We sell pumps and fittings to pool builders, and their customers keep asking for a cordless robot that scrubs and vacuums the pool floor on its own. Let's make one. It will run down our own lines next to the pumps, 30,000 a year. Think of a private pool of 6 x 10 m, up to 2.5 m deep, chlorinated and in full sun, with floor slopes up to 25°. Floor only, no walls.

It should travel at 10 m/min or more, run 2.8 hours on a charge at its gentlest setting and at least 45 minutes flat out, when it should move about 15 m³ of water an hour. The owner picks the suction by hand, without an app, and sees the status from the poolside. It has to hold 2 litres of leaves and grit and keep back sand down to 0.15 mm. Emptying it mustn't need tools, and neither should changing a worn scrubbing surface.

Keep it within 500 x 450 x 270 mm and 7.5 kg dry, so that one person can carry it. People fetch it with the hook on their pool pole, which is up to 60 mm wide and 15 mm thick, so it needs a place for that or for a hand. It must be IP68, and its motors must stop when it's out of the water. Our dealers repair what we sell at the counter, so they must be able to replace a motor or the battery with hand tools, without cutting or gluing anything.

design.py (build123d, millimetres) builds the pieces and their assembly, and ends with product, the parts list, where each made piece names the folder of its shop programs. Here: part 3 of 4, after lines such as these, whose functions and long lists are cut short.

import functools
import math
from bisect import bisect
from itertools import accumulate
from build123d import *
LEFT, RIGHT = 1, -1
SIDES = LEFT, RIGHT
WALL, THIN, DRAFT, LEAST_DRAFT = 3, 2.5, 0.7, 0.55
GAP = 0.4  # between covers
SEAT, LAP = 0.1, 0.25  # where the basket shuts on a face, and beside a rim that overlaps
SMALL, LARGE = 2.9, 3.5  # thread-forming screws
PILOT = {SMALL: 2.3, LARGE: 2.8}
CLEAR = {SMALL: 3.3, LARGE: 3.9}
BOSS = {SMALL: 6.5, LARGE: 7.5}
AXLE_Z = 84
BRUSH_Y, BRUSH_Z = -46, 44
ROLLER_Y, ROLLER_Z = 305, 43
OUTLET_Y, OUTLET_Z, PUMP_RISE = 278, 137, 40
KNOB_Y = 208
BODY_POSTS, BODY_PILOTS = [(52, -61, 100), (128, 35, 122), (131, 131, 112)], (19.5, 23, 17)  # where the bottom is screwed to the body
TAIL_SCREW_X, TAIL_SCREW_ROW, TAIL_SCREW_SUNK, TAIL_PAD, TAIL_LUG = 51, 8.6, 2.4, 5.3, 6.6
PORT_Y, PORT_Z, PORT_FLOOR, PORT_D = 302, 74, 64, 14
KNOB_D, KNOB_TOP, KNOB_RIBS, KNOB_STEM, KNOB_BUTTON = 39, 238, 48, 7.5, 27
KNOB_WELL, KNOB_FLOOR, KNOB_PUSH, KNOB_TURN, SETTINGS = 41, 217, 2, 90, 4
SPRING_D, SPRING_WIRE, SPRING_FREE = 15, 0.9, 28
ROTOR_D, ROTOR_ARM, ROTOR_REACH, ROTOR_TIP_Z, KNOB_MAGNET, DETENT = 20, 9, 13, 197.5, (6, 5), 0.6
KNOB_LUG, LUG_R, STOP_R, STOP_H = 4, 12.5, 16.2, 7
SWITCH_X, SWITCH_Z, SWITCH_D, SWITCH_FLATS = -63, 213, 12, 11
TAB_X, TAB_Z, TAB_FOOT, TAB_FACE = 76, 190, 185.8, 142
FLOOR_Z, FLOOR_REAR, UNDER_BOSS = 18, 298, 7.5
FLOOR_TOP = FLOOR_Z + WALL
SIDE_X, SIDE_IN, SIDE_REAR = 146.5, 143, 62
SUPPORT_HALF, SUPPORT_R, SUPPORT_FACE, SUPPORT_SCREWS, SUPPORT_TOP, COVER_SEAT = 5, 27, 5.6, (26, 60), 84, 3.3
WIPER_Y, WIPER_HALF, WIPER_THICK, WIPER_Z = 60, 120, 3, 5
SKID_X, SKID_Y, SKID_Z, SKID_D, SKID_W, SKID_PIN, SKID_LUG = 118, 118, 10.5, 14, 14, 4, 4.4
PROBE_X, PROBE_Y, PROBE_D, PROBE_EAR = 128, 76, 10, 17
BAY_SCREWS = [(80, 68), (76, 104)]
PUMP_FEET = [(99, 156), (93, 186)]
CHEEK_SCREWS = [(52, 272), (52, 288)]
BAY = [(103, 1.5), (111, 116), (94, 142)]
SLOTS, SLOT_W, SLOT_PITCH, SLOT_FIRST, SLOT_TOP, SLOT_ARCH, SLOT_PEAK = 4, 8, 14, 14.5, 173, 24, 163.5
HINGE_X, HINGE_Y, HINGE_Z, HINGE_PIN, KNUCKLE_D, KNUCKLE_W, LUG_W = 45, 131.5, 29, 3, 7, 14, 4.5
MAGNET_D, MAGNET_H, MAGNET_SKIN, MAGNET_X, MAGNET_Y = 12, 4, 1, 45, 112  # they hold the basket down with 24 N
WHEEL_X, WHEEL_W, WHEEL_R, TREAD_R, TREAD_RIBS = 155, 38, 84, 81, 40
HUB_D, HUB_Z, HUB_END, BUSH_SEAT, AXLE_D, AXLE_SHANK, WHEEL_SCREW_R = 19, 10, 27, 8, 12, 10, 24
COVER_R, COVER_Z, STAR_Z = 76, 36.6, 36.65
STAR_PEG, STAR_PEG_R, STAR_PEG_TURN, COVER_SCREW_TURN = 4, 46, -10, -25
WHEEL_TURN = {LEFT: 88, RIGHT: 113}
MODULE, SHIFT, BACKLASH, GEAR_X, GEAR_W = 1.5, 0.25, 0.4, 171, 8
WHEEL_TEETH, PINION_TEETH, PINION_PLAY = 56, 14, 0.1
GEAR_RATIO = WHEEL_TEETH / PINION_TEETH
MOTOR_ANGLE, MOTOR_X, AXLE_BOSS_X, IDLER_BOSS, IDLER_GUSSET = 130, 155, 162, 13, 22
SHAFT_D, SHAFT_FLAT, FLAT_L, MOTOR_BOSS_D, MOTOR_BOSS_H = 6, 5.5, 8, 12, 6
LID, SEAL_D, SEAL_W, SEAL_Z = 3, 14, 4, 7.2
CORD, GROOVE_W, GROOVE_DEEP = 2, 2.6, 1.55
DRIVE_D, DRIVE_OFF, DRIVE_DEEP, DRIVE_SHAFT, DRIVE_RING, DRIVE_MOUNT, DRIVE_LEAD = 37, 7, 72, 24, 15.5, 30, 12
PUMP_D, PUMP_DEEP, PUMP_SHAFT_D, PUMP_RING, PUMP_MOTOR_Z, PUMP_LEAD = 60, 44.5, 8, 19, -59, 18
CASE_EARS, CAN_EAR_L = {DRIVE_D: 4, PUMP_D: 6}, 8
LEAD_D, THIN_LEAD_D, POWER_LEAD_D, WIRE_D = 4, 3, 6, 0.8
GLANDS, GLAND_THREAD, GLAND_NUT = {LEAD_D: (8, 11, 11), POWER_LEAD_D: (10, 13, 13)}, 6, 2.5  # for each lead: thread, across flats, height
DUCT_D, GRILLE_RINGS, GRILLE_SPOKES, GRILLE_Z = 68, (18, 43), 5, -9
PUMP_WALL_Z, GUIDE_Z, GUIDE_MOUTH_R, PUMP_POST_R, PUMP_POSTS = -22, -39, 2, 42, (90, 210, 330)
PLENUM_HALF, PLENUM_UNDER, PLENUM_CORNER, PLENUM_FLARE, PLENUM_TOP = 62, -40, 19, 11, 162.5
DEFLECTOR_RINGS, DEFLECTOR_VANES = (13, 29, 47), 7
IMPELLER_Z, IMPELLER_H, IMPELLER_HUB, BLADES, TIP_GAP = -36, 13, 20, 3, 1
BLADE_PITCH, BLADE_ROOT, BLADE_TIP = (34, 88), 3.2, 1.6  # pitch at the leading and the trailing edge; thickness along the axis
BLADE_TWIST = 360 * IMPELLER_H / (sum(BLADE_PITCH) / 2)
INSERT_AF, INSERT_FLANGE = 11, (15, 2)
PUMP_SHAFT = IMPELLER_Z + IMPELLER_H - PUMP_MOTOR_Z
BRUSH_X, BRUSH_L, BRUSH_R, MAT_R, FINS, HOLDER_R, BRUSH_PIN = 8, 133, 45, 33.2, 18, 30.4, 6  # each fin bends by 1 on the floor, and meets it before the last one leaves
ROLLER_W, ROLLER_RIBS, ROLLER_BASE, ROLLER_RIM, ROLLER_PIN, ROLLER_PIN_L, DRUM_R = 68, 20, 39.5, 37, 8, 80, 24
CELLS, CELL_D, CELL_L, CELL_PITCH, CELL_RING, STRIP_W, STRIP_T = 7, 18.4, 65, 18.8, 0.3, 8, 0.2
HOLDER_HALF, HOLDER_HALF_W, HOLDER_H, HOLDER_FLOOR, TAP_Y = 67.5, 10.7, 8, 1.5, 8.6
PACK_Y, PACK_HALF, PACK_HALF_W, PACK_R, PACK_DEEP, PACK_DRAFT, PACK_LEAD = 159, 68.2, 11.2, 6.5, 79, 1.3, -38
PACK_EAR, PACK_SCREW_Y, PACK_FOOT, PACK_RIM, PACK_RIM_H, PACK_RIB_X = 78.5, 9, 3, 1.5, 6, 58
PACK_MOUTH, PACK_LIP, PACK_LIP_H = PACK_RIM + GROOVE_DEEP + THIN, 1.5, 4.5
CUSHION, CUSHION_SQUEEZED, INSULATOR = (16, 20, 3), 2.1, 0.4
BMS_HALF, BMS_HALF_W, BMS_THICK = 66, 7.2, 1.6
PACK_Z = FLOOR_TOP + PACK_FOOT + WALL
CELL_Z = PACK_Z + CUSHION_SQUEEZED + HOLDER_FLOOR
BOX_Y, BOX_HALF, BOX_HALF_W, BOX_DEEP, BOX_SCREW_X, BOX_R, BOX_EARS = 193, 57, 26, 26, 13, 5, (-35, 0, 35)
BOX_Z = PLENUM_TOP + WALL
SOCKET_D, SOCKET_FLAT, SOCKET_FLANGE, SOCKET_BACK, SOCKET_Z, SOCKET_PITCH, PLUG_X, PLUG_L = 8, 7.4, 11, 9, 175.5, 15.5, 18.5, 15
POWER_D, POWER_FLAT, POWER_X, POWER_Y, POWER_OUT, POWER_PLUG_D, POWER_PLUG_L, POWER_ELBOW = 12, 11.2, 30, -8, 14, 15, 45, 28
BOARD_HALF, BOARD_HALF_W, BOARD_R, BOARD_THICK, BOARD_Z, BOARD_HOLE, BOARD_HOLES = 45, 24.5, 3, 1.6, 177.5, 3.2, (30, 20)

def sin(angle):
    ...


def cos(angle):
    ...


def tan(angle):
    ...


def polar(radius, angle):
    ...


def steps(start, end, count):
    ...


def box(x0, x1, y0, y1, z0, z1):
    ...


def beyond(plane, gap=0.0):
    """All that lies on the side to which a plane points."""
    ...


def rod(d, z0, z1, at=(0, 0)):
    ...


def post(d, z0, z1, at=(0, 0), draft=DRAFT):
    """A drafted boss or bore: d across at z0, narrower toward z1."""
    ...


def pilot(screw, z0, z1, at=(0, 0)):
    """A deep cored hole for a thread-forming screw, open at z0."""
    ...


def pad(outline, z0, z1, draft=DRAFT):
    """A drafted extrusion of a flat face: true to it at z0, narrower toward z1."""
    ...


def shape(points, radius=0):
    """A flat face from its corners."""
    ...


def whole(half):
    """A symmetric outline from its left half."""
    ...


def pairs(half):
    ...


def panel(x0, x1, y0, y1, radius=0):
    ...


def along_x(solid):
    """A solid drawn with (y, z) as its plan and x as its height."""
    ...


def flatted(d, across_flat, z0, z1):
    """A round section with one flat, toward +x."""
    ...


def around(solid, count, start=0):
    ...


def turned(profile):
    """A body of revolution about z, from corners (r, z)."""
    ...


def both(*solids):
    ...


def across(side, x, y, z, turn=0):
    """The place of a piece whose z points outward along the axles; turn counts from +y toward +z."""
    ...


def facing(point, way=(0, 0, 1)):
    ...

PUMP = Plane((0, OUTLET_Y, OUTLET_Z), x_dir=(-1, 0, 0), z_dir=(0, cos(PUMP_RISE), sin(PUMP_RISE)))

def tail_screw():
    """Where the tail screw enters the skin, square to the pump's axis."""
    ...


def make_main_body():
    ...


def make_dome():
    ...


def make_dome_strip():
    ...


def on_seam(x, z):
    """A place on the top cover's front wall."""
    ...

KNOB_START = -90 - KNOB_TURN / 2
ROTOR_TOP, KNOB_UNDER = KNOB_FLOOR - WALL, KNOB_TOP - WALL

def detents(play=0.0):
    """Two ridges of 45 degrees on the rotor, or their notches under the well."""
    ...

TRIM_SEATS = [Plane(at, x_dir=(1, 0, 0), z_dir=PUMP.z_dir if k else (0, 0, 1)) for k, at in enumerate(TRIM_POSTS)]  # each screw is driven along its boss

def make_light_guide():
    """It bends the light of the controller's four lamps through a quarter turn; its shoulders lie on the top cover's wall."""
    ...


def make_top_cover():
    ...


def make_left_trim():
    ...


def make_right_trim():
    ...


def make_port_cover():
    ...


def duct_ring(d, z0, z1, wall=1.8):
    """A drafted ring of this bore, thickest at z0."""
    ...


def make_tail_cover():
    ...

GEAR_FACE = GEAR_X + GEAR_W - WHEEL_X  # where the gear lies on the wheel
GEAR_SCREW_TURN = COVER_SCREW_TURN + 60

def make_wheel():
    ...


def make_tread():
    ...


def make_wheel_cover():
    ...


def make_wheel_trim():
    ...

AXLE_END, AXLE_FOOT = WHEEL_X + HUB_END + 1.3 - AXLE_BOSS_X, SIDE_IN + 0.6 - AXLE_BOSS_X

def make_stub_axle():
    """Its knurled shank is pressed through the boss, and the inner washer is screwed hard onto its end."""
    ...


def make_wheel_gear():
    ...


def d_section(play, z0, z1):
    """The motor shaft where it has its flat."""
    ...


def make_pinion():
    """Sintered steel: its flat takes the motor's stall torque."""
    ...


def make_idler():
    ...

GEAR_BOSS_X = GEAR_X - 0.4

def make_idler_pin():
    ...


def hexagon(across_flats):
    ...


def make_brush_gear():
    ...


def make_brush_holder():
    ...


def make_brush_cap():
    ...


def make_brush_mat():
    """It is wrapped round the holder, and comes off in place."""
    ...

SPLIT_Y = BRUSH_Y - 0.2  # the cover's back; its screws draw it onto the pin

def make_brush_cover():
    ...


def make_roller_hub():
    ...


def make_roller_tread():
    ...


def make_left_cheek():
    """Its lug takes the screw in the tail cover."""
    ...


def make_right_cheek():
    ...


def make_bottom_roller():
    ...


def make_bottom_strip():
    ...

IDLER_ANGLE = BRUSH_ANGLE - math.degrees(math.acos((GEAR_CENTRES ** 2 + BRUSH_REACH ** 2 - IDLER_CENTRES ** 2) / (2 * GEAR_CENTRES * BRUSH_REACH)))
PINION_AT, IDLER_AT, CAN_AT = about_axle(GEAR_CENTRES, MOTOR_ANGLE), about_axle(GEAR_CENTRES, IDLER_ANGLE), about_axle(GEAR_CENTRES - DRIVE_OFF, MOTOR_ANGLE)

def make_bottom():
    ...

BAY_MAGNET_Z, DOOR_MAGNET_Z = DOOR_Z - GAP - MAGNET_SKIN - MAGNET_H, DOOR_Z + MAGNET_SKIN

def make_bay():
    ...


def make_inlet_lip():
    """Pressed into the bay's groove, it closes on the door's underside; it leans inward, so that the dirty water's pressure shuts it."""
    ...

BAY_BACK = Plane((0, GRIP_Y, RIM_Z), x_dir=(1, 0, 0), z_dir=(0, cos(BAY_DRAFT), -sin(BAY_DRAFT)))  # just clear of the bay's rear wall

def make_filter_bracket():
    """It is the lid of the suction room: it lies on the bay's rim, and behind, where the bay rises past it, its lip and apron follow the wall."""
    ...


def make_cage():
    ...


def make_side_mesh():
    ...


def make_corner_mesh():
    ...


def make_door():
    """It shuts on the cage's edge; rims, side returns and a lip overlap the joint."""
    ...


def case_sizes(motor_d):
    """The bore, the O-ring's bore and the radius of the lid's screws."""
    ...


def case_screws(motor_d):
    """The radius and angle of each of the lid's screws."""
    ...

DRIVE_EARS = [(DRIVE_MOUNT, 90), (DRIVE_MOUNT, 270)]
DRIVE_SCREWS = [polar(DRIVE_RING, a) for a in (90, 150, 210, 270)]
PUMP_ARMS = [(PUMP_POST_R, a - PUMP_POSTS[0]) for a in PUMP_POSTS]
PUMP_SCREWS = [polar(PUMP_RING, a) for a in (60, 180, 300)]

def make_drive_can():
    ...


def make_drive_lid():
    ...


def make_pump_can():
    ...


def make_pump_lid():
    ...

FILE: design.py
# ---------------------------------------------------------------- pump

def plenum(wall):
    """The suction room behind the bay, with a wall this thick round it."""
    def section(z):
        wider = (PUMP_WALL_Z - z) * tan(PLENUM_FLARE)
        half, under = PLENUM_HALF + wider + wall, PLENUM_UNDER - (PUMP_WALL_Z - z) * tan(DRAFT) - wall
        corner = PLENUM_CORNER + wall * 0.6
        return Wire.make_polygon([(x, y, z) for x, y in whole([(half - corner, under), (half, under + corner), (half, 200)])])

    room = Solid.make_loft([section(PUMP_WALL_Z + wall), section(-200)], ruled=True).moved(PUMP.location)
    return room.cut(beyond(Plane.XY, PLENUM_TOP + wall))


BEHIND_BAY = BAY_BACK.offset(THIN + LAP + 0.05)  # the pump cover's edge lies on the bay's wall


def along_pump(x, y, z, d, reach=0):
    """A slot, drawn along the pump's axis, that lets an upright screw or socket through a level wall at (x, y, z)."""
    half = (d * sin(PUMP_RISE) + WALL * cos(PUMP_RISE)) / 2
    return pad(panel(-d / 2, d / 2, -half, half), -max(reach, d + 4), d + 4, 0).moved(Plane((x, y, z), PUMP.x_dir, PUMP.z_dir).location)


def plenum_slots():
    feet = [along_pump(x, y, FLOOR_TOP + WALL / 2, CLEAR[SMALL]) for x, y in PUMP_FEET]
    roof = PLENUM_TOP + WALL / 2  # the controller's floor covers these
    return both(*feet, along_pump(BOX_SCREW_X, BOX_Y, roof, CLEAR[SMALL]), along_pump(POWER_X, BOX_Y + POWER_Y, roof, POWER_D + 7))


def guide_bore():
    """Its mouth is rounded, so that the water stays on the wall ahead of the blades' tips."""
    radius, top = DUCT_D / 2 + 0.3, PUMP_WALL_Z + WALL
    mouth = Edge.make_three_point_arc(*((radius + GUIDE_MOUTH_R * (1 - sin(a)), 0, GUIDE_Z + GUIDE_MOUTH_R * (1 - cos(a))) for a in (0, 45, 90)))
    corners = [mouth @ 1, (radius - (top - GUIDE_Z - GUIDE_MOUTH_R) * tan(DRAFT), 0, top), (0, 0, top), (0, 0, GUIDE_Z), mouth @ 0]
    return Solid.revolve(Face(Wire([mouth, *Wire.make_polygon(corners, close=False).edges()])), 360, Axis.Z)

def make_pump_cover():
    arm_z = PUMP_MOTOR_Z + LID
    with BuildPart() as cover:
        add(plenum(WALL))
        lip = [(0, PLENUM_TOP), (BAY[2][1] + WALL + 1, PLENUM_TOP), (BAY[2][1] + WALL + 0.5, SLOT_TOP + 1), (BAY[2][1] - 1, SLOT_TOP + 3.5), (0, SLOT_TOP + 3.5)]
        add(along_x(pad(shape(lip), -70, 70, 0)) & pad(panel(-62, 62, -100, 200), -60, -140, -DRAFT).moved(PUMP.location))  # it shuts the slots' upper ends
        for x, y in PUMP_FEET:
            foot = shape([(y - 12, FLOOR_TOP), (y + 9, FLOOR_TOP), (y + 9, FLOOR_TOP + WALL), (y - 8, FLOOR_TOP + WALL)])
            add(both(along_x(pad(foot, x - 25, x + 6, 0)) & pad(shape([(0, y - 12), (x + 6, y - 12), (x + 5, y + 9), (0, y + 9)]), 0, 40, 0)))
        add(plenum(0), mode=Mode.SUBTRACT)
        add(beyond(BEHIND_BAY) & beyond(Plane.XY, FLOOR_TOP), mode=Mode.INTERSECT)
        add(plenum_slots(), mode=Mode.SUBTRACT)
        add(beyond(Plane((0, BAY[2][1] + 0.7, SLOT_TOP + 2.5), PUMP.x_dir, PUMP.y_dir), -0.8), mode=Mode.SUBTRACT)  # land for the gate
        with Locations(PUMP.location):
            add(post(DUCT_D + 2 * WALL + 0.6, PUMP_WALL_Z, GUIDE_Z))  # guide ring
            add(guide_bore(), mode=Mode.SUBTRACT)
            for angle in PUMP_POSTS:
                at = polar(PUMP_POST_R, angle)
                add(post(BOSS[LARGE] + 0.8, PUMP_WALL_Z, arm_z, at))
                add(pad(panel(DUCT_D / 2 + 2.4, PUMP_POST_R, -2.6, 2.6), PUMP_WALL_Z, GUIDE_Z).rotate(Axis.Z, angle))  # web to the ring
                add([pilot(LARGE, arm_z, arm_z + 17, at), pilot(SMALL, PUMP_WALL_Z + WALL, arm_z + 19, at)], mode=Mode.SUBTRACT)
    return cover.part


def make_deflector():
    foot, top = PUMP_WALL_Z + WALL, GRILLE_Z - GAP
    with BuildPart() as deflector:
        add(duct_ring(DUCT_D, foot, top, 2.4))
        add([duct_ring(d - 3, foot, top - 1, 1.6) for d in DEFLECTOR_RINGS])
        with PolarLocations(0, DEFLECTOR_VANES, 90):
            add(pad(panel(DEFLECTOR_RINGS[0] / 2 - 0.8, DUCT_D / 2 + 1, -0.8, 0.8), foot, top - 1))
        add(post(3, foot, top - 1))
        with PolarLocations(0, 3, 90):
            add(pad(panel(1, DEFLECTOR_RINGS[0] / 2 - 1, -0.7, 0.7), foot, top - 1))
        with BuildSketch(Plane.XY.offset(foot)):
            with PolarLocations(PUMP_POST_R, len(PUMP_POSTS), PUMP_POSTS[0]):
                SlotCenterPoint((-2.5, 0), (0, 0), BOSS[SMALL] + 2)
                Circle(CLEAR[SMALL] / 2, mode=Mode.SUBTRACT)
            Circle(DUCT_D / 2 + 1, mode=Mode.SUBTRACT)
        extrude(amount=WALL)
    return deflector.part


def blade_section(share):
    """A radial section, this far from the leading to the trailing edge; the pitch grows evenly on the way."""
    (first, last), root, turn = BLADE_PITCH, IMPELLER_HUB / 2 - 1.5, BLADE_TWIST * share
    z = (first + (last - first) * share / 2) * turn / 360
    corners = (root, -BLADE_ROOT), (DUCT_D / 2, -BLADE_TIP), (DUCT_D / 2, BLADE_TIP), (root, BLADE_ROOT)
    return Wire.make_polygon([(*polar(r, -turn), z + thick / 2) for r, thick in corners])


def blade_sector():
    """What a blade covers, seen along the axis; it leaves a land on both of its edges."""
    return pad(shape([(0, 0), polar(DUCT_D, -BLADE_TWIST), polar(DUCT_D, 0)]), 0, IMPELLER_H, 0) & rod(DUCT_D - 2 * TIP_GAP, 0, IMPELLER_H)


INSERT = Pos(0, 0, IMPELLER_H - FLAT_L)


def insert_outline():
    outline = hexagon(INSERT_AF)
    return outline.fillet_2d(1, outline.vertices())


def insert_body():
    return pad(insert_outline(), 0, FLAT_L, 0).fuse(rod(INSERT_FLANGE[0], 0, INSERT_FLANGE[1]))


def make_impeller():
    """Cambered left-hand blades: at 2500 rpm they move about 15 m3/h, and the drive tightens the screw in the hub."""
    blade = Solid.make_loft([blade_section(share) for share in steps(-0.1, 1.1, 8)])
    with BuildPart() as impeller:
        add(around(blade & blade_sector(), BLADES))
        add(post(IMPELLER_HUB, 0, IMPELLER_H))
        add([insert_body().moved(INSERT), post(INSERT_FLANGE[0] - 0.8, 0, IMPELLER_H - FLAT_L)], mode=Mode.SUBTRACT)
    return impeller.part


def make_impeller_insert():
    """Sintered steel, moulded into the hub: it is screwed against the shaft's shoulder, and its flat takes the torque."""
    with BuildPart() as insert:
        add(insert_body())
        add(d_section(PINION_PLAY, 0, FLAT_L), mode=Mode.SUBTRACT)
    return insert.part


# ---------------------------------------------------------------- battery

CELL_X = [(k - (CELLS - 1) / 2) * CELL_PITCH for k in range(CELLS)]
LINK_X = [x + CELL_PITCH / 2 for x in CELL_X[:-1]]
HOLDER_TOP = CELL_Z + CELL_L + HOLDER_FLOOR
BMS_Z = HOLDER_TOP + INSULATOR
BMS_TOP = BMS_Z + BMS_THICK
PACK_SCREWS = [(i * PACK_EAR, j * PACK_SCREW_Y) for i in SIDES for j in SIDES]


def pack_outline(wider):
    return panel(-PACK_HALF - wider, PACK_HALF + wider, -PACK_HALF_W - wider, PACK_HALF_W + wider, PACK_R + wider)


def pack_flange():
    half, half_w = PACK_EAR + 4.5, PACK_HALF_W + 5
    return panel(-half, half, -half_w, half_w, 6)


def make_battery_base():
    """Its rim enters the case, and carries the O-ring; a lip on each side keeps the case's long wall on that ring."""
    half, inner = PACK_HALF - PACK_R, PACK_HALF_W + PACK_MOUTH + SEAT
    with BuildPart() as base:
        add(pad(panel(-half, half, -inner - PACK_LIP, inner + PACK_LIP), -WALL, PACK_LIP_H, LEAST_DRAFT))
        channel = panel(-PACK_EAR, PACK_EAR, -inner, inner)
        add([pad(channel, 0, PACK_LIP_H, -LEAST_DRAFT), pad(channel, PACK_LIP_H - 1, PACK_LIP_H, -30)], mode=Mode.SUBTRACT)  # with a lead-in
        add([pad(pack_flange(), -WALL, 0, 1), pad(pack_outline(PACK_RIM), 0, PACK_RIM_H, LEAST_DRAFT), pad(pack_outline(PACK_RIM), -WALL, -WALL - PACK_FOOT)])
        add([pad(pack_outline(-0.2), 0, PACK_RIM_H, -LEAST_DRAFT), pad(pack_outline(-0.4), -WALL, -WALL - PACK_FOOT, -DRAFT)], mode=Mode.SUBTRACT)
        with Locations(*pairs([(PACK_EAR, 0)])):
            add(post(BOSS[SMALL] + 1, -WALL, -WALL - PACK_FOOT))
        with Locations(*PACK_SCREWS, *pairs([(PACK_EAR, 0)])):
            add(rod(CLEAR[SMALL], -WALL - PACK_FOOT, 0), mode=Mode.SUBTRACT)
    return base.part


def make_battery_case():
    top, gland = PACK_DEEP + WALL, PACK_RIM + GROOVE_DEEP
    with BuildPart() as case:
        add([pad(pack_outline(WALL), top, 0, -PACK_DRAFT), pad(pack_flange(), 0, LID, 1), pad(pack_outline(PACK_MOUTH), 0, GROOVE_W + THIN)])
        with Locations(*PACK_SCREWS):
            add(post(BOSS[SMALL], LID, CAN_EAR_L))
            add(rod(PILOT[SMALL], 0, CAN_EAR_L), mode=Mode.SUBTRACT)
        add(pad(pack_outline(0), PACK_DEEP, 0, -PACK_DRAFT), mode=Mode.SUBTRACT)
        add([pad(pack_outline(gland), 0, GROOVE_W + 0.3, LEAST_DRAFT), pad(pack_outline(gland + 0.4), 0, 0.6, 36)], mode=Mode.SUBTRACT)  # the O-ring's seat, with a lead-in
        add(both(pad(panel(PACK_RIB_X - 1, PACK_RIB_X + 1, -PACK_HALF_W - 1, PACK_HALF_W + 1), PACK_DEEP, BMS_TOP - PACK_Z)))  # ribs press board, holders and cells onto the cushions
        add([rod(GLANDS[POWER_LEAD_D][0] + 0.2, PACK_DEEP, top, (PACK_LEAD, 0)), *both(rod(CLEAR[SMALL], 0, LID, (PACK_EAR, 0)))], mode=Mode.SUBTRACT)
    return case.part


def make_cell_holder():
    """Its floor bears on each cell's bottom or insulating ring, on both sides of the channel for the strips."""
    with BuildPart() as holder:
        add(pad(panel(-HOLDER_HALF, HOLDER_HALF, -HOLDER_HALF_W, HOLDER_HALF_W, PACK_R - 0.5), 0, HOLDER_H, LEAST_DRAFT))
        with Locations(*[(x, 0) for x in CELL_X]):
            add(post(CELL_D + 0.1, HOLDER_FLOOR, HOLDER_H, draft=-LEAST_DRAFT), mode=Mode.SUBTRACT)
        channel, way = STRIP_W / 2 + 0.6, TAP_Y + WIRE_D
        add([pad(panel(CELL_X[0], CELL_X[-1], -channel, channel), 0, HOLDER_H, -LEAST_DRAFT), box(-80, 80, -channel, channel, 0, HOLDER_FLOOR)], mode=Mode.SUBTRACT)
        with Locations(*[(x, 0) for x in LINK_X]):  # ways for the sense wires
            add(box(-1.2, 1.2, -way, way, 0, HOLDER_FLOOR), mode=Mode.SUBTRACT)
            add([pad(panel(-1.2, 1.2, side * 6.4, side * way), HOLDER_FLOOR, HOLDER_H, -LEAST_DRAFT) for side in SIDES], mode=Mode.SUBTRACT)
    return holder.part


def sheet(length, width, thick):
    with BuildPart() as cut:
        with BuildSketch():
            RectangleRounded(length, width, 2)
        extrude(amount=thick)
    return cut.part


def make_cushion():
    return sheet(*CUSHION)


def make_insulator():
    """Fish paper between the upper strips and the protection board."""
    return sheet(2 * BMS_HALF, 2 * BMS_HALF_W, INSULATOR)


# ---------------------------------------------------------------- controller

BOX_RING = 1.2  # land between the box's mouth and its seal
BOX_EAR = BOX_RING + GROOVE_W + 4
BOX_SCREWS = [(x, way * (BOX_HALF_W + BOX_EAR)) for x in BOX_EARS for way in SIDES] + pairs([(BOX_HALF + BOX_EAR, 0)])
BOARD_SCREWS = [(i * BOARD_HOLES[0], j * BOARD_HOLES[1]) for i in SIDES for j in SIDES]
SOCKET_Y = -SOCKET_PITCH, 0, SOCKET_PITCH  # at each end: drive, probe, and the tail's lead (charge socket on the left, power switch on the right)
SOCKET_X, SOCKET_NUT_X = BOX_HALF + THIN, BOX_HALF - (BOX_Z + BOX_DEEP - SOCKET_Z + 4) * tan(DRAFT)
POWER_AT = pairs([(POWER_X, POWER_Y)])  # in the floor: battery on the left, pump on the right


def box_outline(wider):
    return panel(-BOX_HALF - wider, BOX_HALF + wider, -BOX_HALF_W - wider, BOX_HALF_W + wider, BOX_R + wider)


def box_flange():
    with BuildSketch() as flange:
        add(box_outline(BOX_RING + GROOVE_W + 1.4))
        with Locations(*BOX_SCREWS):
            Circle(BOSS[SMALL] / 2 + 0.2)
    return flange.face()


def socket_holes():
    """Each has a flat that clocks its socket, and a square seat for the socket's O-ring."""
    hole = flatted(SOCKET_D + 0.15, SOCKET_FLAT + 0.15, -4, 0).fuse(rod(SOCKET_FLANGE + 0.6, 0, 2))
    return [hole.moved(across(LEFT, SOCKET_X, y, SOCKET_Z - BOX_Z, -90)) for y in SOCKET_Y]


def make_controller_box():
    flange = box_flange()
    with BuildPart() as case:
        add([pad(box_outline(WALL), BOX_DEEP, 0), pad(flange, BOX_DEEP, BOX_DEEP - LID, 1)])
        with Locations(*BOX_SCREWS):
            add(post(BOSS[SMALL], BOX_DEEP - LID, BOX_DEEP - CAN_EAR_L))
            add(pilot(SMALL, BOX_DEEP - CAN_EAR_L, BOX_DEEP), mode=Mode.SUBTRACT)
        add(pad(box_outline(0), BOX_DEEP, WALL), mode=Mode.SUBTRACT)
        groove = [pad(box_outline(BOX_RING + w), BOX_DEEP - GROOVE_DEEP, BOX_DEEP, 0) for w in (GROOVE_W, 0)]
        add(groove[0].cut(groove[1]), mode=Mode.SUBTRACT)
        with Locations(*BOARD_SCREWS):
            add(post(BOSS[SMALL], WALL, BOARD_Z - BOX_Z))
            add(pilot(SMALL, BOARD_Z - BOX_Z, WALL), mode=Mode.SUBTRACT)
        with Locations(*pairs([(BOX_SCREW_X, 0)])):  # blind, for the screws from below
            add(post(BOSS[SMALL], WALL, 10))
            add(rod(PILOT[SMALL], 0, 8), mode=Mode.SUBTRACT)
        add(both(*socket_holes()), mode=Mode.SUBTRACT)
        with Locations(*POWER_AT):
            add(flatted(POWER_D + 0.2, POWER_FLAT + 0.2, 0, WALL), mode=Mode.SUBTRACT)
    return case.part


def make_controller_lid():
    flange = box_flange()
    with BuildPart() as lid:
        add(pad(flange, 0, LID, 1))
        add(pad(box_outline(-0.3), 0, -6, 1.5).cut(pad(box_outline(-2.5), 0, -6, -1)))  # pilot; it stiffens the lid over the seal
        with Locations(*BOX_SCREWS):
            add(rod(CLEAR[SMALL], 0, LID), mode=Mode.SUBTRACT)
    return lid.part


def make_board():
    with BuildPart() as board:
        with BuildSketch():
            RectangleRounded(2 * BOARD_HALF, 2 * BOARD_HALF_W, BOARD_R)
            with Locations(*BOARD_SCREWS):
                Circle(BOARD_HOLE / 2, mode=Mode.SUBTRACT)
        extrude(amount=BOARD_THICK)
    return board.part


# ---------------------------------------------------------------- knob

KNOB_KEY, KEY_DEEP = 5.6, 3


def knob_key(play):
    """The two flats at the stem's end."""
    return rod(KNOB_STEM - 0.5 + play, ROTOR_TOP - KEY_DEEP, ROTOR_TOP) & box(-5, 5, -(KNOB_KEY + play) / 2, (KNOB_KEY + play) / 2, 200, 220)


def make_knob():
    foot, under, radius = KNOB_FLOOR + KNOB_PUSH, KNOB_UNDER, KNOB_D / 2
    with BuildPart() as knob:
        with BuildSketch(Plane.XZ):
            button = KNOB_BUTTON / 2
            Polygon((0, KNOB_TOP), (button - 0.4, KNOB_TOP), (button, KNOB_TOP - 0.8), (button + 0.7, KNOB_TOP - 0.8), (button + 1.1, KNOB_TOP),
                    (radius - 1.8, KNOB_TOP), (radius - 0.85, KNOB_TOP - 1),
                    (radius - 0.6, foot), (radius - 2.8, foot), (radius - 3.05, under), (KNOB_STEM / 2 + 0.05, under), (KNOB_STEM / 2 - 0.2, ROTOR_TOP),
                    (0, ROTOR_TOP), align=None)
        revolve(axis=Axis.Z)
        with PolarLocations(0, KNOB_RIBS):
            add(pad(panel(radius - 1.5, radius + 0.1, -0.75, 0.75), foot, KNOB_TOP - 1.4, LEAST_DRAFT))
        add([knob_key(0), pad(panel(LUG_R, radius - 2, -KNOB_LUG / 2, KNOB_LUG / 2), under, foot)])  # key, and lug for the stops
        add(pilot(SMALL, ROTOR_TOP - KEY_DEEP, under - 2), mode=Mode.SUBTRACT)
    return knob.part


def make_knob_rotor():
    """Keyed under the knob; it carries the magnet that the controller reads through its lid."""
    tip, (d, high) = (ROTOR_REACH, 0), KNOB_MAGNET
    with BuildPart() as rotor:
        add([post(12, ROTOR_TOP, ROTOR_TOP - KEY_DEEP - WALL), post(ROTOR_ARM, ROTOR_TOP, ROTOR_TIP_Z, tip), post(ROTOR_D, ROTOR_TOP, ROTOR_TOP - LID),
             box(0, ROTOR_REACH + ROTOR_ARM / 2, -ROTOR_ARM / 2, ROTOR_ARM / 2, ROTOR_TOP - LID, ROTOR_TOP), *detents()])
        add([knob_key(0.1), rod(CLEAR[SMALL], 200, ROTOR_TOP)], mode=Mode.SUBTRACT)
        add([post(d + 0.2, ROTOR_TIP_Z, ROTOR_TIP_Z + high, tip), post(4.6, ROTOR_TOP, ROTOR_TIP_Z + high + 2, tip)], mode=Mode.SUBTRACT)
    return rotor.part


SPRING_FITTED = KNOB_UNDER - KNOB_FLOOR


def make_knob_spring():
    with BuildPart() as spring:
        with BuildSketch():
            Circle(SPRING_D / 2)
            Circle(SPRING_D / 2 - SPRING_WIRE, mode=Mode.SUBTRACT)
        extrude(amount=SPRING_FITTED)
    return spring.part


# ---------------------------------------------------------------- bought parts

HEADS = {SMALL: (5.5, 2.4), LARGE: (6.6, 2.9), 3: (5.6, 2.4), 5: (9.5, 3.7)}


def make_screw(d, length):
    """A pan head screw with a cross recess."""
    across_head, high = HEADS[d]
    tip = (0.1 * d, 0.8 * d) if d in PILOT else (0.38 * d, 0.12 * d)
    with BuildPart() as screw:
        with BuildSketch(Plane.XZ):
            Polygon((0, -length), (tip[0], -length), (d / 2, tip[1] - length), (d / 2, 0), (across_head / 2, 0), (across_head / 2, 0.55 * high),
                    (0.32 * across_head, high), (0, high), align=None)
        revolve(axis=Axis.Z)
        with BuildSketch(Plane.XY.offset(high)):
            Rectangle(0.5 * across_head, 0.12 * across_head)
            Rectangle(0.12 * across_head, 0.5 * across_head)
        extrude(amount=-0.5 * high, mode=Mode.SUBTRACT)
    return screw.part


def make_ring(bore, outside, length):
    """A washer or an insulating ring."""
    with BuildPart() as ring:
        with BuildSketch():
            Circle(outside / 2)
            Circle(bore / 2, mode=Mode.SUBTRACT)
        extrude(amount=length)
    return ring.part


def make_dowel(d, length, edge=None):
    """A pin or a disc magnet."""
    with BuildPart() as dowel:
        Cylinder(d / 2, length, align=(Align.CENTER, Align.CENTER, Align.MIN))
        chamfer(dowel.edges().filter_by(GeomType.CIRCLE), edge or d / 10)
    return dowel.part


def make_bush(bore, length, flange):
    """A flanged plastic bush as sold, oversize for its seat and with running play in its bore; its flange lies on z = 0."""
    inner, outer = bore / 2 + 0.04, bore / 2 + 1.045
    with BuildPart() as bush:
        add(turned([(inner, 1), (inner, 1 - length), (outer - 0.4, 1 - length), (outer, 1.8 - length), (outer, 0), (flange / 2, 0), (flange / 2, 1)]))
    return bush.part


def make_nut(d, across_flats, high):
    with BuildPart() as nut:
        with BuildSketch():
            RegularPolygon(across_flats / 2, 6, major_radius=False)
            Circle(d / 2, mode=Mode.SUBTRACT)
        extrude(amount=high)
    return nut.part


def make_shaft_seal(shaft_d):
    lip, case = shaft_d / 2 - 0.1, SEAL_D / 2 + 0.1
    with BuildPart() as seal:
        add(turned([(lip + 1, 0), (case, 0), (case, SEAL_W), (case - 1, SEAL_W), (case - 1, 1.2), (lip + 1.6, 1.2), (lip + 1.2, SEAL_W - 0.4),
                    (lip + 0.4, SEAL_W - 0.4), (lip, SEAL_W - 1.2)]))
    return seal.part


def make_o_ring(bore):
    with BuildPart() as ring:
        Torus((bore + CORD) / 2, CORD / 2)
    return ring.part


def make_laid_o_ring(outline):
    """An O-ring as it lies along the edge of a flat face."""
    path = outline.outer_wire()
    with BuildPart() as ring:
        with BuildSketch(Plane(path @ 0, z_dir=path % 0)):
            Circle(CORD / 2)
        sweep(path=path)
    return ring.part


def make_gland(lead_d):
    """A cable gland as tightened on its lead; the face with its O-ring lies on z = 0."""
    d, across_flats, high = GLANDS[lead_d]
    with BuildPart() as gland:
        add([rod(d, -GLAND_THREAD, 4), pad(hexagon(across_flats), 0, 2.5, 0), pad(hexagon(across_flats), 4, high - 2, 0), post(across_flats, high - 2, high, draft=35)])
        add(rod(lead_d, -GLAND_THREAD, high), mode=Mode.SUBTRACT)
    return gland.part


DRIVE_BACK, PUMP_BACK, TAPPED = -67.8, -40, 4


def make_drive_motor():
    with BuildPart() as motor:
        add([rod(DRIVE_D, 0, -24), rod(34.5, -24, -54.8), rod(10, -54.8, -57.3), rod(32.5, -57.3, -58.9), rod(14, -58.9, DRIVE_BACK)])  # gearbox, motor, encoder
        add([box(-DRIVE_LEAD - 3, -DRIVE_LEAD + 3, -7.5, 7.5, -58.9, -64.3), rod(MOTOR_BOSS_D, 0, MOTOR_BOSS_H, (DRIVE_OFF, 0))])
        add([rod(SHAFT_D + 0.06, -6, MOTOR_BOSS_H, (DRIVE_OFF, 0)), *(rod(3, -TAPPED, 0, at) for at in DRIVE_SCREWS)], mode=Mode.SUBTRACT)
    return motor.part


def make_pump_motor():
    with BuildPart() as motor:
        add([rod(PUMP_D, 0, PUMP_BACK), rod(MOTOR_BOSS_D, 0, MOTOR_BOSS_H)])
        add([rod(PUMP_SHAFT_D + 0.06, -6, MOTOR_BOSS_H), *(rod(3, -TAPPED, 0, at) for at in PUMP_SCREWS)], mode=Mode.SUBTRACT)
    return motor.part


def make_motor_shaft(d, length):
    """It ends just short of the hub's face, so that the screw in its end clamps the hub."""
    with BuildPart() as shaft:
        add([rod(d, -5.9, length - FLAT_L), d_section(0, length - FLAT_L, length - 0.2)])
        add(rod(3, length - 7, length), mode=Mode.SUBTRACT)
    return shaft.part


def make_cell():
    with BuildPart() as cell:
        add([rod(CELL_D, 0, CELL_L - CELL_RING), rod(8, CELL_L - CELL_RING, CELL_L)])
    return cell.part


def make_cell_link():
    with BuildPart() as link:
        with BuildSketch():
            SlotCenterToCenter(CELL_PITCH, STRIP_W)
        extrude(amount=STRIP_T)
    return link.part


def make_tab(*path):
    """A nickel strip along square corners (x, z)."""
    with BuildPart() as tab:
        for (x0, z0), (x1, z1) in zip(path, path[1:]):
            add(box(min(x0, x1), max(x0, x1) + STRIP_T, -STRIP_W / 2, STRIP_W / 2, min(z0, z1), max(z0, z1) + STRIP_T))
    return tab.part


def make_bms():
    """A pad for each sense wire stands along one edge, the thermistor's on the other."""
    with BuildPart() as bms:
        add([box(-BMS_HALF, BMS_HALF, -BMS_HALF_W, BMS_HALF_W, 0, BMS_THICK), *(box(x - 4, x + 4, -4, 2, BMS_THICK, BMS_THICK + 1.8) for x in CELL_X[2:-1])])
        add([box(x - 1.2, x + 1.2, side * 3.4, side * 5.4, BMS_THICK, BMS_THICK + 2.4) for x, side in [*((x, 1) for x in LINK_X), (LINK_X[2], -1)]])
    return bms.part


SOCKET_FACE, SOCKET_OUT, PANEL_NUT = 2, 8.5, 2.5


def make_socket(poles):
    """A sealed panel socket with the coupling thread M8 x 1 of IEC 61076-2-104; its flange, with an O-ring, lies on z = 0."""
    with BuildPart() as socket:
        add([flatted(SOCKET_D, SOCKET_FLAT, -SOCKET_BACK, 0), rod(SOCKET_FLANGE, 0, SOCKET_FACE), rod(SOCKET_D, SOCKET_FACE, SOCKET_OUT)])
        with PolarLocations(1.9, poles):
            add(rod(1.1, SOCKET_OUT - 4, SOCKET_OUT), mode=Mode.SUBTRACT)
    return socket.part


def make_plug():
    """An angled plug; its lead leaves toward +x."""
    with BuildPart() as plug:
        add([rod(SOCKET_D + 2, SOCKET_FACE, PLUG_X + 4.5), along_x(post(8, 0, PLUG_L, (0, PLUG_X), 3))])
        add(rod(SOCKET_D, SOCKET_FACE, SOCKET_OUT), mode=Mode.SUBTRACT)
    return plug.part


POWER_NUT, POWER_GRIP, POWER_PINS = 3, 8, [polar(2.9, 45 + 90 * k) for k in range(4)]


def make_power_socket():
    """A board-mounted power socket M12 x 1 of IEC 61076-2-111, fitted from inside; its shoulder, with an O-ring, lies WALL behind z = 0."""
    with BuildPart() as socket:
        add([flatted(POWER_D, POWER_FLAT, -WALL, POWER_OUT), rod(POWER_D + 4, -WALL, BOX_Z - BOARD_Z)])
        add(rod(POWER_D - 3, POWER_OUT - POWER_GRIP, POWER_OUT).cut(*(rod(1.5, 0, POWER_OUT - 2, at) for at in POWER_PINS)), mode=Mode.SUBTRACT)
    return socket.part


def make_power_plug(angled):
    """Its lead leaves along z or, if it is angled, toward +x."""
    mouth, neck = POWER_OUT - POWER_GRIP, POWER_OUT + 6
    with BuildPart() as plug:
        add(rod(POWER_PLUG_D, mouth, neck))
        if angled:
            add([rod(POWER_D, neck, POWER_ELBOW + 6.5), along_x(post(POWER_D - 1, 0, POWER_ELBOW, (0, POWER_ELBOW), 3))])
        else:
            add(post(POWER_D + 1, neck, POWER_PLUG_L, draft=4))
        add(rod(POWER_D, mouth, POWER_OUT), mode=Mode.SUBTRACT)
    return plug.part


PORT_THREAD, PORT_BACK = -7.5, -11


def make_charge_socket():
    """Its terminals are potted in a boot that is moulded onto the lead."""
    with BuildPart() as socket:
        add([rod(SOCKET_D, PORT_THREAD, 0), rod(11, 0, 2), post(SOCKET_D - 1, PORT_THREAD, PORT_BACK, draft=15)])
        add(rod(5.6, -7, 2).cut(rod(2, -7, 0)), mode=Mode.SUBTRACT)  # for a 5.5 x 2.1 barrel plug
    return socket.part


PROBE_TOP = 16


def make_probe():
    with BuildPart() as probe:
        with BuildSketch():
            SlotCenterPoint((0, PROBE_EAR / 2), (0, 0), PROBE_D + 3)
            with Locations((0, PROBE_EAR)):
                Circle(CLEAR[SMALL] / 2, mode=Mode.SUBTRACT)
        extrude(amount=WALL)
        add([rod(PROBE_D, -WALL - 1, PROBE_TOP), *both(rod(2, -WALL - 5, 0, (2.5, 0)))])
    return probe.part


SWITCH_FACE, SWITCH_THREAD, SWITCH_BACK = 3, -9, -14


def make_switch():
    """Its terminals are potted in a boot that is moulded onto the lead."""
    with BuildPart() as switch:
        add([rod(SWITCH_D, SWITCH_THREAD, 0) & box(-SWITCH_FLATS / 2, SWITCH_FLATS / 2, -SWITCH_D, SWITCH_D, SWITCH_THREAD, 0), post(24, 0, SWITCH_FACE, draft=20)])
        add(post(SWITCH_D - 2, SWITCH_THREAD, SWITCH_BACK, draft=20))
        add(rod(6.06, -4, SWITCH_FACE), mode=Mode.SUBTRACT)
    return switch.part


def make_switch_lever():
    with BuildPart() as lever:
        add([rod(6, -3.9, SWITCH_FACE + 0.1), rod(17, SWITCH_FACE + 0.1, SWITCH_FACE + 1.8), pad(panel(-8, 8, -2, 2, 1.5), SWITCH_FACE + 1.8, SWITCH_FACE + 6, 4)])
    return lever.part


# ---------------------------------------------------------------- places

OVER = Rot(180, 0, 0)


def meshed(turn, toward, ratio):
    """How far a small gear is turned to mesh with a gear that is turned this far."""
    return toward + 180 + 180 / PINION_TEETH - (turn - toward) * ratio


IDLER_TO_BRUSH = math.degrees(math.atan2(BRUSH_Z - IDLER_AT[1], BRUSH_Y - IDLER_AT[0]))
PINION_TURN = {side: meshed(WHEEL_TURN[side], MOTOR_ANGLE, GEAR_RATIO) for side in SIDES}
IDLER_TURN = {side: meshed(WHEEL_TURN[side], IDLER_ANGLE, GEAR_RATIO) for side in SIDES}
BRUSH_TURN = {side: meshed(IDLER_TURN[side], IDLER_TO_BRUSH, 1) - 360 / PINION_TEETH for side in SIDES}

WHEELS = [across(side, WHEEL_X, 0, AXLE_Z, WHEEL_TURN[side]) for side in SIDES]
AXLES = [across(side, AXLE_BOSS_X, 0, AXLE_Z) for side in SIDES]
BRUSHES = [across(side, BRUSH_X, BRUSH_Y, BRUSH_Z, BRUSH_TURN[side]) for side in SIDES]
DRIVES = [across(side, MOTOR_X, *CAN_AT, MOTOR_ANGLE) for side in SIDES]
DRIVE_SHAFTS = [across(side, MOTOR_X, *PINION_AT, PINION_TURN[side]) for side in SIDES]
PUMP_UNIT = PUMP.location * Pos(0, 0, PUMP_MOTOR_Z) * Rot(0, 0, PUMP_POSTS[0])
ROLLER = across(LEFT, 0, ROLLER_Y, ROLLER_Z, 90)
PACK, BOX, KNOB = Pos(0, PACK_Y), Pos(0, BOX_Y, BOX_Z), Pos(0, KNOB_Y) * Rot(0, 0, KNOB_START)
SWITCH, PORT = on_seam(SWITCH_X, SWITCH_Z), across(LEFT, PORT_FLOOR, PORT_Y, PORT_Z)

# Each sealed case: its place, its motor's diameter, its depth and where its lead leaves
CASES = [*((at, DRIVE_D, DRIVE_DEEP, DRIVE_LEAD) for at in DRIVES), (PUMP_UNIT, PUMP_D, PUMP_DEEP, PUMP_LEAD)]
GLAND_PLACES = [*(at * Pos(-x, 0, -deep - WALL) * OVER for at, _, deep, x in CASES), PACK * Pos(PACK_LEAD, 0, PACK_Z + PACK_DEEP + WALL)]
IMPELLER = PUMP_UNIT * Pos(0, 0, IMPELLER_Z - PUMP_MOTOR_Z)
SHAFT_ENDS = [*(at * Pos(0, 0, DRIVE_SHAFT) for at in DRIVE_SHAFTS), PUMP_UNIT * Pos(0, 0, PUMP_SHAFT)]
AXLE_WASHERS = [at * place for at in AXLES for place in (Pos(0, 0, AXLE_FOOT) * OVER, Pos(0, 0, AXLE_END))]
SOCKET_PLACES = [across(side, SOCKET_X, BOX_Y + y, SOCKET_Z, -90) for side in SIDES for y in SOCKET_Y]
BATTERY_SOCKET, PUMP_SOCKET = (BOX * Pos(*at) * OVER for at in POWER_AT)
BATTERY_PLUG = BATTERY_SOCKET * Rot(0, 0, 160)  # its lead points to the battery's gland
TRIM_SCREWS = [Plane((side * seat.origin.X, seat.origin.Y, seat.origin.Z), seat.x_dir, seat.z_dir).location * Pos(0, 0, -WALL - 0.12) * OVER for side in SIDES for seat in TRIM_SEATS]


def ring_of(radius, count, start, z):
    return [Pos(*polar(radius, start + 360 * k / count), z) for k in range(count)]


def spot(place, x=0.0, y=0.0, z=0.0):
    return (place * Pos(x, y, z)).position


def numbers(vector):
    return [round(v, 3) for v in vector]


def cable(d, finish, *stations):
    """A cable through these (point, way)."""
    return {"d": d, "finish": finish, "through": [["frame", numbers(p), numbers(w)] for p, w in stations]}


def lead(d, *points):
    """A sheathed lead through these points."""
    points = [Vector(p) for p in points]
    ways = [(b - a).normalized() for a, b in zip(points, points[1:])]
    ways = [ways[0], ways[0], *((a + b).normalized() for a, b in zip(ways[1:-2], ways[2:-1])), ways[-1], ways[-1]][:len(points)]
    return cable(d, "black rubber", *zip(points, ways))


def bend(d, start, way, to):
    """The two ends of a quarter turn, of three diameters' radius."""
    return [(Vector(start), way), (Vector(start) + (way + to) * 3 * d, to)]


def from_gland(k, start, lead_d):
    """A lead's first points: on its terminal, and at the gland's mouth."""
    return [spot(GLAND_PLACES[k], 0, 0, z) for z in (start, GLANDS[lead_d][2])]


def to_plug(k):
    return [spot(SOCKET_PLACES[k], PLUG_L + 6, 0, PLUG_X), spot(SOCKET_PLACES[k], PLUG_L, 0, PLUG_X)]


def copies(name, *numbers):
    return [f"{name}-{n}" for n in numbers]


def some(name, first, last):
    return copies(name, *range(first, last + 1))


def each(name, count, k):
    """The k-th set of so many copies."""
    return some(name, count * k + 1, count * k + count)


def put(what, way=None, travel=40):
    step = {"put": what if isinstance(what, list) else [what]}
    return step if way is None else {**step, "from": numbers(way), "travel": travel}


if __name__ == "__main__":
    wheel, tread, wheel_cover, wheel_trim, wheel_gear = make_wheel(), make_tread(), make_wheel_cover(), make_wheel_trim(), make_wheel_gear()
    stub_axle, pinion, idler, idler_pin, brush_gear = make_stub_axle(), make_pinion(), make_idler(), make_idler_pin(), make_brush_gear()
    brush_holder, brush_cap, brush_mat, bottom_roller = make_brush_holder(), make_brush_cap(), make_brush_mat(), make_bottom_roller()
    drive_can, drive_lid, drive_motor, drive_shaft = make_drive_can(), make_drive_lid(), make_drive_motor(), make_motor_shaft(SHAFT_D, DRIVE_SHAFT)
    side_mesh, corner_mesh, cell_holder, cell, cell_link = make_side_mesh(), make_corner_mesh(), make_cell_holder(), make_cell(), make_cell_link()
    plug, probe, shaft_seal, pump_shaft_seal = make_plug(), make_probe(), make_shaft_seal(SHAFT_D), make_shaft_seal(PUMP_SHAFT_D)
    drive_socket, probe_socket, tail_socket, power_socket = make_socket(5), make_socket(3), make_socket(4), make_power_socket()
    drive_gland, power_gland, drive_seal = make_gland(LEAD_D), make_gland(POWER_LEAD_D), make_o_ring(case_sizes(DRIVE_D)[1] + 0.5)

    drive_gland_nut, power_gland_nut = (make_nut(*GLANDS[d][:2], GLAND_NUT) for d in (LEAD_D, POWER_LEAD_D))
    panel_nut, power_nut = make_nut(SOCKET_D, 11, PANEL_NUT), make_nut(POWER_D, 14, POWER_NUT)
    wheel_bush, roller_bush, brush_bush = make_bush(AXLE_D, BUSH_SEAT + 1, 20), make_bush(ROLLER_PIN, 7.5, 15), make_bush(BRUSH_PIN, 6, 12)
    cushion, cell_ring, m5_washer, m3_washer = make_cushion(), make_ring(10, 18, CELL_RING), make_ring(5.3, 15, 2), make_ring(3.2, 8, 0.5)
    hinge_pin, skid_pin, magnet = make_dowel(HINGE_PIN, 24), make_dowel(SKID_PIN, 24), make_dowel(MAGNET_D, MAGNET_H, 0.15)
    small_9, small_13, small_16, large_13, large_19 = (make_screw(*size) for size in ((SMALL, 9.5), (SMALL, 13), (SMALL, 16), (LARGE, 13), (LARGE, 19)))
    m3_screw, m5_screw = make_screw(3, 6), make_screw(5, 10)
    cell_top, tab_x, tab_end = CELL_Z + CELL_L, HOLDER_HALF + 0.1, PACK_RIB_X + 2.5
    cells = [PACK * (Pos(x, 0, cell_top) * OVER if k % 2 else Pos(x, 0, CELL_Z)) for k, x in enumerate(CELL_X)]
    plus_tab = make_tab((CELL_X[0] + 3, cell_top), (-tab_x - STRIP_T, cell_top), (-tab_x - STRIP_T, BMS_TOP), (-tab_end - STRIP_T, BMS_TOP))
    minus_tab = make_tab((CELL_X[-1] - 3, CELL_Z - STRIP_T), (tab_x, CELL_Z - STRIP_T), (tab_x, BMS_TOP), (tab_end, BMS_TOP))

    assembly = Compound(children=[
        Location() * make_bottom(),  # Bottom-1
        Location() * make_main_body(),  # Main body-1
        Location() * make_bay(),  # Bay-1
        Location() * make_top_cover(),  # Top cover-1
        Location() * make_light_guide(),  # Light guide-1
        Location() * make_tail_cover(),  # Tail cover-1
        Location() * make_left_trim(),  # Left trim-1
        Location() * make_right_trim(),  # Right trim-1
        Location() * make_port_cover(),  # Port cover-1
        *[Pos(x, y, z - WALL) * OVER * large_13 for x, y, z in pairs(BODY_POSTS)],  # Body screw
        *[Pos(x, y, FLOOR_TOP + THIN) * small_9 for x, y in pairs(BAY_SCREWS)],  # Bay screw
        *[Pos(side * MAGNET_X, MAGNET_Y, BAY_MAGNET_Z) * magnet for side in SIDES],  # Bay magnet
        Location() * make_inlet_lip(),  # Inlet lip-1
        *[at * small_9 for at in TRIM_SCREWS],  # Trim screw
        *[facing((side * TAB_X, TAB_FACE, TAB_Z), (0, -1, 0)) * small_13 for side in SIDES],  # Top cover screw
        tail_screw().location * Pos(0, 0, -TAIL_SCREW_SUNK) * small_9,  # Tail screw-1
        Pos(0, WIPER_Y + WIPER_THICK / 2, (FLOOR_Z + WIPER_Z) / 2) * Rot(90, 0, 0) * make_bottom_strip(),  # Bottom strip-1
        *[across(side, SKID_X, SKID_Y, SKID_Z) * bottom_roller for side in SIDES],  # Bottom roller
        *[across(side, SKID_X - 12, SKID_Y, SKID_Z) * skid_pin for side in SIDES],  # Bottom roller pin
        *[Pos(side * PROBE_X, PROBE_Y, FLOOR_TOP) * probe for side in SIDES],  # Water probe
        *[Pos(side * PROBE_X, PROBE_Y + PROBE_EAR, FLOOR_TOP + WALL) * small_9 for side in SIDES],  # Probe screw

        *[at * wheel for at in WHEELS],  # Wheel
        *[at * tread for at in WHEELS],  # Tread
        *[at * wheel_cover for at in WHEELS],  # Wheel cover
        *[at * wheel_trim for at in WHEELS],  # Wheel trim
        *[at * Pos(0, 0, GEAR_X - WHEEL_X) * wheel_gear for at in WHEELS],  # Wheel gear
        *[at * end * wheel_bush for at in WHEELS for end in (Pos(0, 0, HUB_Z) * OVER, Pos(0, 0, HUB_END))],  # Wheel bush
        *[at * p * OVER * small_9 for at in WHEELS for p in ring_of(WHEEL_SCREW_R, 3, GEAR_SCREW_TURN, GEAR_FACE - LID)],  # Gear screw
        *[at * p * small_9 for at in WHEELS for p in ring_of(WHEEL_SCREW_R, 3, COVER_SCREW_TURN, COVER_Z - WALL - 0.1)],  # Wheel cover screw
        *[at * stub_axle for at in AXLES],  # Stub axle
        *[at * m5_washer for at in AXLE_WASHERS],  # Axle washer
        *[at * Pos(0, 0, 2) * m5_screw for at in AXLE_WASHERS],  # Axle screw

        *[at * drive_motor for at in DRIVES],  # Drive motor
        *[at * drive_shaft for at in DRIVE_SHAFTS],  # Drive shaft
        *[at * drive_can for at in DRIVES],  # Drive can
        *[at * drive_lid for at in DRIVES],  # Drive lid
        *[at * Pos(0, 0, -GROOVE_DEEP / 2) * drive_seal for at in DRIVES],  # Drive seal
        *[at * Pos(*p, LID) * m3_screw for at, holes in zip((*DRIVES, PUMP_UNIT), (DRIVE_SCREWS, DRIVE_SCREWS, PUMP_SCREWS)) for p in holes],  # Motor screw
        *[at * Pos(*polar(*screw), LID) * small_9 for at, d, *_ in CASES for screw in case_screws(d)],  # Case screw
        *[at * Pos(DRIVE_OFF, 0, SEAL_Z + k * SEAL_W) * shaft_seal for at in DRIVES for k in range(2)],  # Drive shaft seal
        *[at * drive_gland for at in GLAND_PLACES[:2]],  # Drive gland
        *[at * Pos(0, 0, -WALL - GLAND_NUT) * drive_gland_nut for at in GLAND_PLACES[:2]],  # Drive gland nut
        *[at * Pos(*polar(*ear), LID) * large_13 for at in DRIVES for ear in DRIVE_EARS],  # Drive screw
        *[at * Pos(0, 0, GEAR_X - MOTOR_X) * pinion for at in DRIVE_SHAFTS],  # Pinion
        *[at * m3_washer for at in SHAFT_ENDS],  # Shaft washer
        *[at * Pos(0, 0, 0.5) * m3_screw for at in SHAFT_ENDS],  # Shaft screw
        *[across(side, GEAR_X, *IDLER_AT, IDLER_TURN[side]) * idler for side in SIDES],  # Idler
        *[across(side, GEAR_BOSS_X, *IDLER_AT) * idler_pin for side in SIDES],  # Idler pin

        *[at * brush_holder for at in BRUSHES],  # Brush holder
        *[at * brush_cap for at in BRUSHES],  # Brush cap
        *[at * Pos(0, 0, -1.6) * OVER * brush_bush for at in BRUSHES],  # Brush bush
        *[at * brush_mat for at in BRUSHES],  # Brush mat
        *[at * Pos(0, 0, GEAR_X - BRUSH_X) * brush_gear for at in BRUSHES],  # Brush gear
        *[at * Pos(0, 0, SIDE_IN + WALL - BRUSH_X) * large_19 for at in BRUSHES],  # Brush screw
        across(LEFT, -15, BRUSH_Y, BRUSH_Z) * make_dowel(BRUSH_PIN, 30),  # Brush pin-1
        Location() * make_brush_cover(),  # Brush cover-1
        *[facing((0, SPLIT_Y - COVER_SEAT, z), (0, -1, 0)) * small_9 for z in SUPPORT_SCREWS],  # Brush cover screw

        ROLLER * make_roller_hub(),  # Roller hub-1
        ROLLER * make_roller_tread(),  # Roller tread-1
        *[across(side, ROLLER_W / 2, ROLLER_Y, ROLLER_Z) * roller_bush for side in SIDES],  # Roller bush
        ROLLER * Pos(0, 0, -ROLLER_PIN_L / 2) * make_dowel(ROLLER_PIN, ROLLER_PIN_L),  # Roller pin-1
        Location() * make_left_cheek(),  # Left cheek-1
        Location() * make_right_cheek(),  # Right cheek-1
        *[Pos(x, y, FLOOR_Z - WALL + 0.05) * OVER * small_9 for x, y in pairs(CHEEK_SCREWS)],  # Cheek screw

        Location() * make_pump_cover(),  # Pump cover-1
        PUMP_UNIT * make_pump_motor(),  # Pump motor-1
        PUMP_UNIT * make_motor_shaft(PUMP_SHAFT_D, PUMP_SHAFT),  # Pump shaft-1
        PUMP_UNIT * make_pump_can(),  # Pump can-1
        PUMP_UNIT * make_pump_lid(),  # Pump lid-1
        PUMP_UNIT * Pos(0, 0, -GROOVE_DEEP / 2) * make_o_ring(case_sizes(PUMP_D)[1] + 0.5),  # Pump seal-1
        *[PUMP_UNIT * Pos(0, 0, SEAL_Z + k * SEAL_W) * pump_shaft_seal for k in range(2)],  # Pump shaft seal
        *[at * power_gland for at in GLAND_PLACES[2:]],  # Power gland
        *[at * Pos(0, 0, -WALL - GLAND_NUT) * power_gland_nut for at in GLAND_PLACES[2:]],  # Power gland nut
        IMPELLER * make_impeller(),  # Impeller-1
        IMPELLER * INSERT * make_impeller_insert(),  # Impeller insert-1
        PUMP.location * make_deflector(),  # Deflector-1
        *[PUMP_UNIT * Pos(*polar(*arm)) * OVER * large_13 for arm in PUMP_ARMS],  # Pump screw
        *[PUMP.location * p * small_9 for p in ring_of(PUMP_POST_R, len(PUMP_POSTS), PUMP_POSTS[0], PUMP_WALL_Z + 2 * WALL)],  # Deflector screw
        *[Pos(x, y, FLOOR_TOP + WALL - 0.05) * small_9 for x, y in pairs(PUMP_FEET)],  # Pump cover screw

        PACK * Pos(0, 0, PACK_Z) * make_battery_base(),  # Battery base-1
        PACK * Pos(0, 0, PACK_Z) * make_battery_case(),  # Battery case-1
        PACK * Pos(0, 0, PACK_Z + GROOVE_W / 2) * make_laid_o_ring(pack_outline(PACK_RIM + GROOVE_DEEP / 2)),  # Battery seal-1
        *[PACK * Pos(side * PACK_RIB_X, 0, PACK_Z) * cushion for side in SIDES],  # Cushion
        *[PACK * at * cell_holder for at in (Pos(0, 0, CELL_Z - HOLDER_FLOOR), Pos(0, 0, HOLDER_TOP) * OVER)],  # Cell holder
        *[at * cell for at in cells],  # Cell
        *[at * Pos(0, 0, CELL_L - CELL_RING) * cell_ring for at in cells],  # Cell ring
        *[PACK * Pos(x, 0, cell_top if k % 2 else CELL_Z - STRIP_T) * cell_link for k, x in enumerate(LINK_X)],  # Cell link
        PACK * plus_tab,  # Plus tab-1
        PACK * minus_tab,  # Minus tab-1
        PACK * Pos(0, 0, HOLDER_TOP) * make_insulator(),  # Insulator-1
        PACK * Pos(0, 0, BMS_Z) * make_bms(),  # Protection board-1
        *[PACK * Pos(*at, PACK_Z - WALL) * OVER * small_9 for at in PACK_SCREWS],  # Battery case screw
        *[PACK * Pos(side * PACK_EAR, 0, PACK_Z + LID) * small_16 for side in SIDES],  # Battery screw

        BOX * make_controller_box(),  # Controller box-1
        BOX * Pos(0, 0, BOX_DEEP) * make_controller_lid(),  # Controller lid-1
        BOX * Pos(0, 0, BOX_DEEP - GROOVE_DEEP / 2) * make_laid_o_ring(box_outline(BOX_RING + GROOVE_W / 2)),  # Controller seal-1
        Pos(0, BOX_Y, BOARD_Z) * make_board(),  # Board-1
        *[Pos(x, BOX_Y + y, BOARD_Z + BOARD_THICK) * small_9 for x, y in BOARD_SCREWS],  # Board screw
        *[BOX * Pos(*p, BOX_DEEP + LID) * small_9 for p in BOX_SCREWS],  # Controller lid screw
        *[BOX * Pos(side * BOX_SCREW_X, 0, -WALL) * OVER * small_9 for side in SIDES],  # Controller screw
        *[at * drive_socket for at in SOCKET_PLACES[0::3]],  # Drive socket
        *[at * probe_socket for at in SOCKET_PLACES[1::3]],  # Probe socket
        *[at * tail_socket for at in SOCKET_PLACES[2::3]],  # Tail socket
        *[at * Pos(0, 0, SOCKET_NUT_X - SOCKET_X - PANEL_NUT) * panel_nut for at in SOCKET_PLACES],  # Panel nut
        *[at * plug for at in SOCKET_PLACES[0::3]],  # Drive plug
        *[at * plug for at in SOCKET_PLACES[1::3]],  # Probe plug
        *[at * plug for at in SOCKET_PLACES[2::3]],  # Tail plug
        BATTERY_SOCKET * power_socket,  # Battery socket-1
        PUMP_SOCKET * power_socket,  # Pump socket-1
        *[at * power_nut for at in (BATTERY_SOCKET, PUMP_SOCKET)],  # Power socket nut
        BATTERY_PLUG * make_power_plug(True),  # Battery plug-1
        PUMP_SOCKET * make_power_plug(False),  # Pump plug-1
        PORT * make_charge_socket(),  # Charge socket-1
        PORT * Pos(0, 0, -THIN - 4) * make_nut(SOCKET_D, 11, 4),  # Socket nut-1
        SWITCH * make_switch(),  # Power switch-1
        SWITCH * make_switch_lever(),  # Switch lever-1
        SWITCH * Pos(0, 0, -WALL - 3) * make_nut(SWITCH_D, 16, 3),  # Switch nut-1
        KNOB * make_knob(),  # Knob-1
        KNOB * make_knob_rotor(),  # Knob rotor-1
        KNOB * Pos(ROTOR_REACH, 0, ROTOR_TIP_Z) * make_dowel(*KNOB_MAGNET, 0.15),  # Knob magnet-1
        KNOB * Pos(0, 0, KNOB_FLOOR) * make_knob_spring(),  # Knob spring-1
        KNOB * Pos(0, 0, ROTOR_TOP - KEY_DEEP - WALL) * OVER * small_9,  # Knob screw-1

        Location() * make_dome(),  # Dome-1
        Location() * make_dome_strip(),  # Dome strip-1
        Location() * make_filter_bracket(),  # Filter bracket-1
        Location() * make_cage(),  # Cage-1
        Location() * make_door(),  # Door-1
        *[Pos(side * MAGNET_X, MAGNET_Y, DOOR_MAGNET_Z) * magnet for side in SIDES],  # Door magnet
